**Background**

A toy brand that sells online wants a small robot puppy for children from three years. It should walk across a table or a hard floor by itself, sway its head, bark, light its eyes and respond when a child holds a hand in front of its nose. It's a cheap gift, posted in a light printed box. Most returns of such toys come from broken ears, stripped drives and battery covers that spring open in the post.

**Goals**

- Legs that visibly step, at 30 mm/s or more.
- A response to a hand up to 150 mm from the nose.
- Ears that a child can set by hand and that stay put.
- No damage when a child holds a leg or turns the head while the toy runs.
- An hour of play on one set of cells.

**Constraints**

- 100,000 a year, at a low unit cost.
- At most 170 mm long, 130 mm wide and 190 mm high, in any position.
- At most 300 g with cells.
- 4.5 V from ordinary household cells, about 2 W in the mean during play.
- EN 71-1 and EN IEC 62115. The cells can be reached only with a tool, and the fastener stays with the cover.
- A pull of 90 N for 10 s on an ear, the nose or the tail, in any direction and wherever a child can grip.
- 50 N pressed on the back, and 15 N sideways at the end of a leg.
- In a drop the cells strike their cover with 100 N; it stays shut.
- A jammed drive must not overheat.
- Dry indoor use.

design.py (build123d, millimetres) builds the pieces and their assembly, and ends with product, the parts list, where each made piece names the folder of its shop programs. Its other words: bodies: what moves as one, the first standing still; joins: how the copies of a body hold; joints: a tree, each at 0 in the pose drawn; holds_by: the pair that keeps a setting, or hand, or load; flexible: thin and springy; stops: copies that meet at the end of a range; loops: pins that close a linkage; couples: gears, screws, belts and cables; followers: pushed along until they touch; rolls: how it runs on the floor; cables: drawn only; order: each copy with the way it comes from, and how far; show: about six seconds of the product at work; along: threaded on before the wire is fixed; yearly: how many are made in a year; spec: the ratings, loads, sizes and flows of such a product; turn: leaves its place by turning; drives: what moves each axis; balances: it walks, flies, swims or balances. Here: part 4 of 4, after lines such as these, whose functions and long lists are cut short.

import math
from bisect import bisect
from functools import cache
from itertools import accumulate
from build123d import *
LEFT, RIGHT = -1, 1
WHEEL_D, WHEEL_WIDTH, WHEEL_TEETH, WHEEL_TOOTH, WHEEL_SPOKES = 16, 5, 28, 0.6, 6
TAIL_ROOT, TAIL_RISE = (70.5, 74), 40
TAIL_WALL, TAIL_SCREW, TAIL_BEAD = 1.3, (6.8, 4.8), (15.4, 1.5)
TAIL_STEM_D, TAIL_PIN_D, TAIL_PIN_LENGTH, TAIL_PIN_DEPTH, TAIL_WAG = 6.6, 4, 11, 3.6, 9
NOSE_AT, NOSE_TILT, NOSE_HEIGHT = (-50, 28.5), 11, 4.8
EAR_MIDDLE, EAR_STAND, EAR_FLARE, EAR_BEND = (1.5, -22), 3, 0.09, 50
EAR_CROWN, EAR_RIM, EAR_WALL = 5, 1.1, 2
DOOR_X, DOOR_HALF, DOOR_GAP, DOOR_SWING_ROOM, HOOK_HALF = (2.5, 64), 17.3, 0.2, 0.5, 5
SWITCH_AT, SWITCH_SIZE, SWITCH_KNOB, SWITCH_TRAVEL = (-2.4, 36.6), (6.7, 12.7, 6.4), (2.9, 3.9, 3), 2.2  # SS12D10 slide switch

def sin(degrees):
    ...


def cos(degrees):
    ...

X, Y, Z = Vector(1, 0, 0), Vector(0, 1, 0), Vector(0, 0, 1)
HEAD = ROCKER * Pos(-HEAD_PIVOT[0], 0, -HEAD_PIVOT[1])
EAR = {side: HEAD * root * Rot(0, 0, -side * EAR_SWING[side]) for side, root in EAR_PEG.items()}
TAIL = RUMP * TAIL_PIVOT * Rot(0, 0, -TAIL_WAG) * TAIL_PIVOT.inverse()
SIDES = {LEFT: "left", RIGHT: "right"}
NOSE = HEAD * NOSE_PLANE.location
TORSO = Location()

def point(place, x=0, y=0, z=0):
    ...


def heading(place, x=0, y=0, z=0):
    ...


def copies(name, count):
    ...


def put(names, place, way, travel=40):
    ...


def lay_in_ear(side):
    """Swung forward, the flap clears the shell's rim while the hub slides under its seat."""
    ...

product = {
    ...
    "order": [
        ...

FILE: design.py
        {"group": "clamp", "steps": [{"put": ["Speaker clamp-1"]}, put("Speaker pad-1", HEAD, X, 10)]},
        # the rear shell lies open side up with the ears in its half bores, and the dog is lowered onto it
        {"group": "back of head", "steps": [
            {"put": ["Rear head shell-1"]}, *(put(name, HEAD, -X, 45) for name in ("Speaker-1", "@clamp", copies("Clamp screw", 2))),
            *(lay_in_ear(side) for side in SIDES)]},
        put("Speaker plug-1", HEAD, X, 20),
        {"put": ["@back of head"], "path": [heading(HEAD, 30), heading(HEAD, 30, 0, 60)]}, put(copies("Head screw", 4), HEAD, X, 50),
        put(copies("Cell", 3), TORSO, -Z, 25),
        {"group": "door", "steps": [{"put": ["Battery door-1"]}, put("Door washer-1", TORSO, Z, 10)]},
        {**put("@door", TORSO, (-cos(45), 0, -sin(45)), 14), "turn": {"at": point(TORSO, DOOR_X[1], 0, 37), "axis": heading(TORSO, y=1), "angle": -5}},
        put("Door screw-1", TORSO, -Z, 15)],
    "show": [{"move": {"switch": -SWITCH_TRAVEL}, "seconds": 0.3}, {"move": {"switch": 0}, "seconds": 0.3}, {"light": True, "seconds": 0.4},
             {"move": {"crank": 1800, "roll": 180, "left front wheel": round(180 / WHEEL_D * 360 / math.pi)}, "seconds": 4, "steady": True},
             {"move": {"left ear": 15, "right ear": 25, "tail": 2 * TAIL_WAG}, "seconds": 0.6}, {"move": {"left ear": 0, "right ear": 0, "tail": 0}, "seconds": 0.6}],
    "spec": {"size": [None, None, 170], "grams": 271, "volts": 4.5, "watts": 2,
             # brief loads: the 10 s tension test of EN 71-1, and the cells' blow on the door in a drop
             "loads": [{"on": "Left ear-1", "newtons": 90, "way": heading(HEAD, x=1), "at": point(EAR[LEFT], z=EAR_STAND + EAR_CROWN / 2)},
                       {"on": "Nose-1", "newtons": 90, "way": heading(NOSE, z=1), "at": point(NOSE, z=NOSE_HEIGHT)},
                       {"on": "Left tail-1", "newtons": 90, "way": heading(TAIL, cos(TAIL_RISE), 0, sin(TAIL_RISE)), "at": point(TAIL, TAIL_SCREW[0], -2, TAIL_SCREW[1])},
                       {"on": "Battery door-1", "newtons": 100, "way": heading(TORSO, z=-1), "at": point(TORSO, sum(DOOR_X) / 2, 0, 34)}]}}
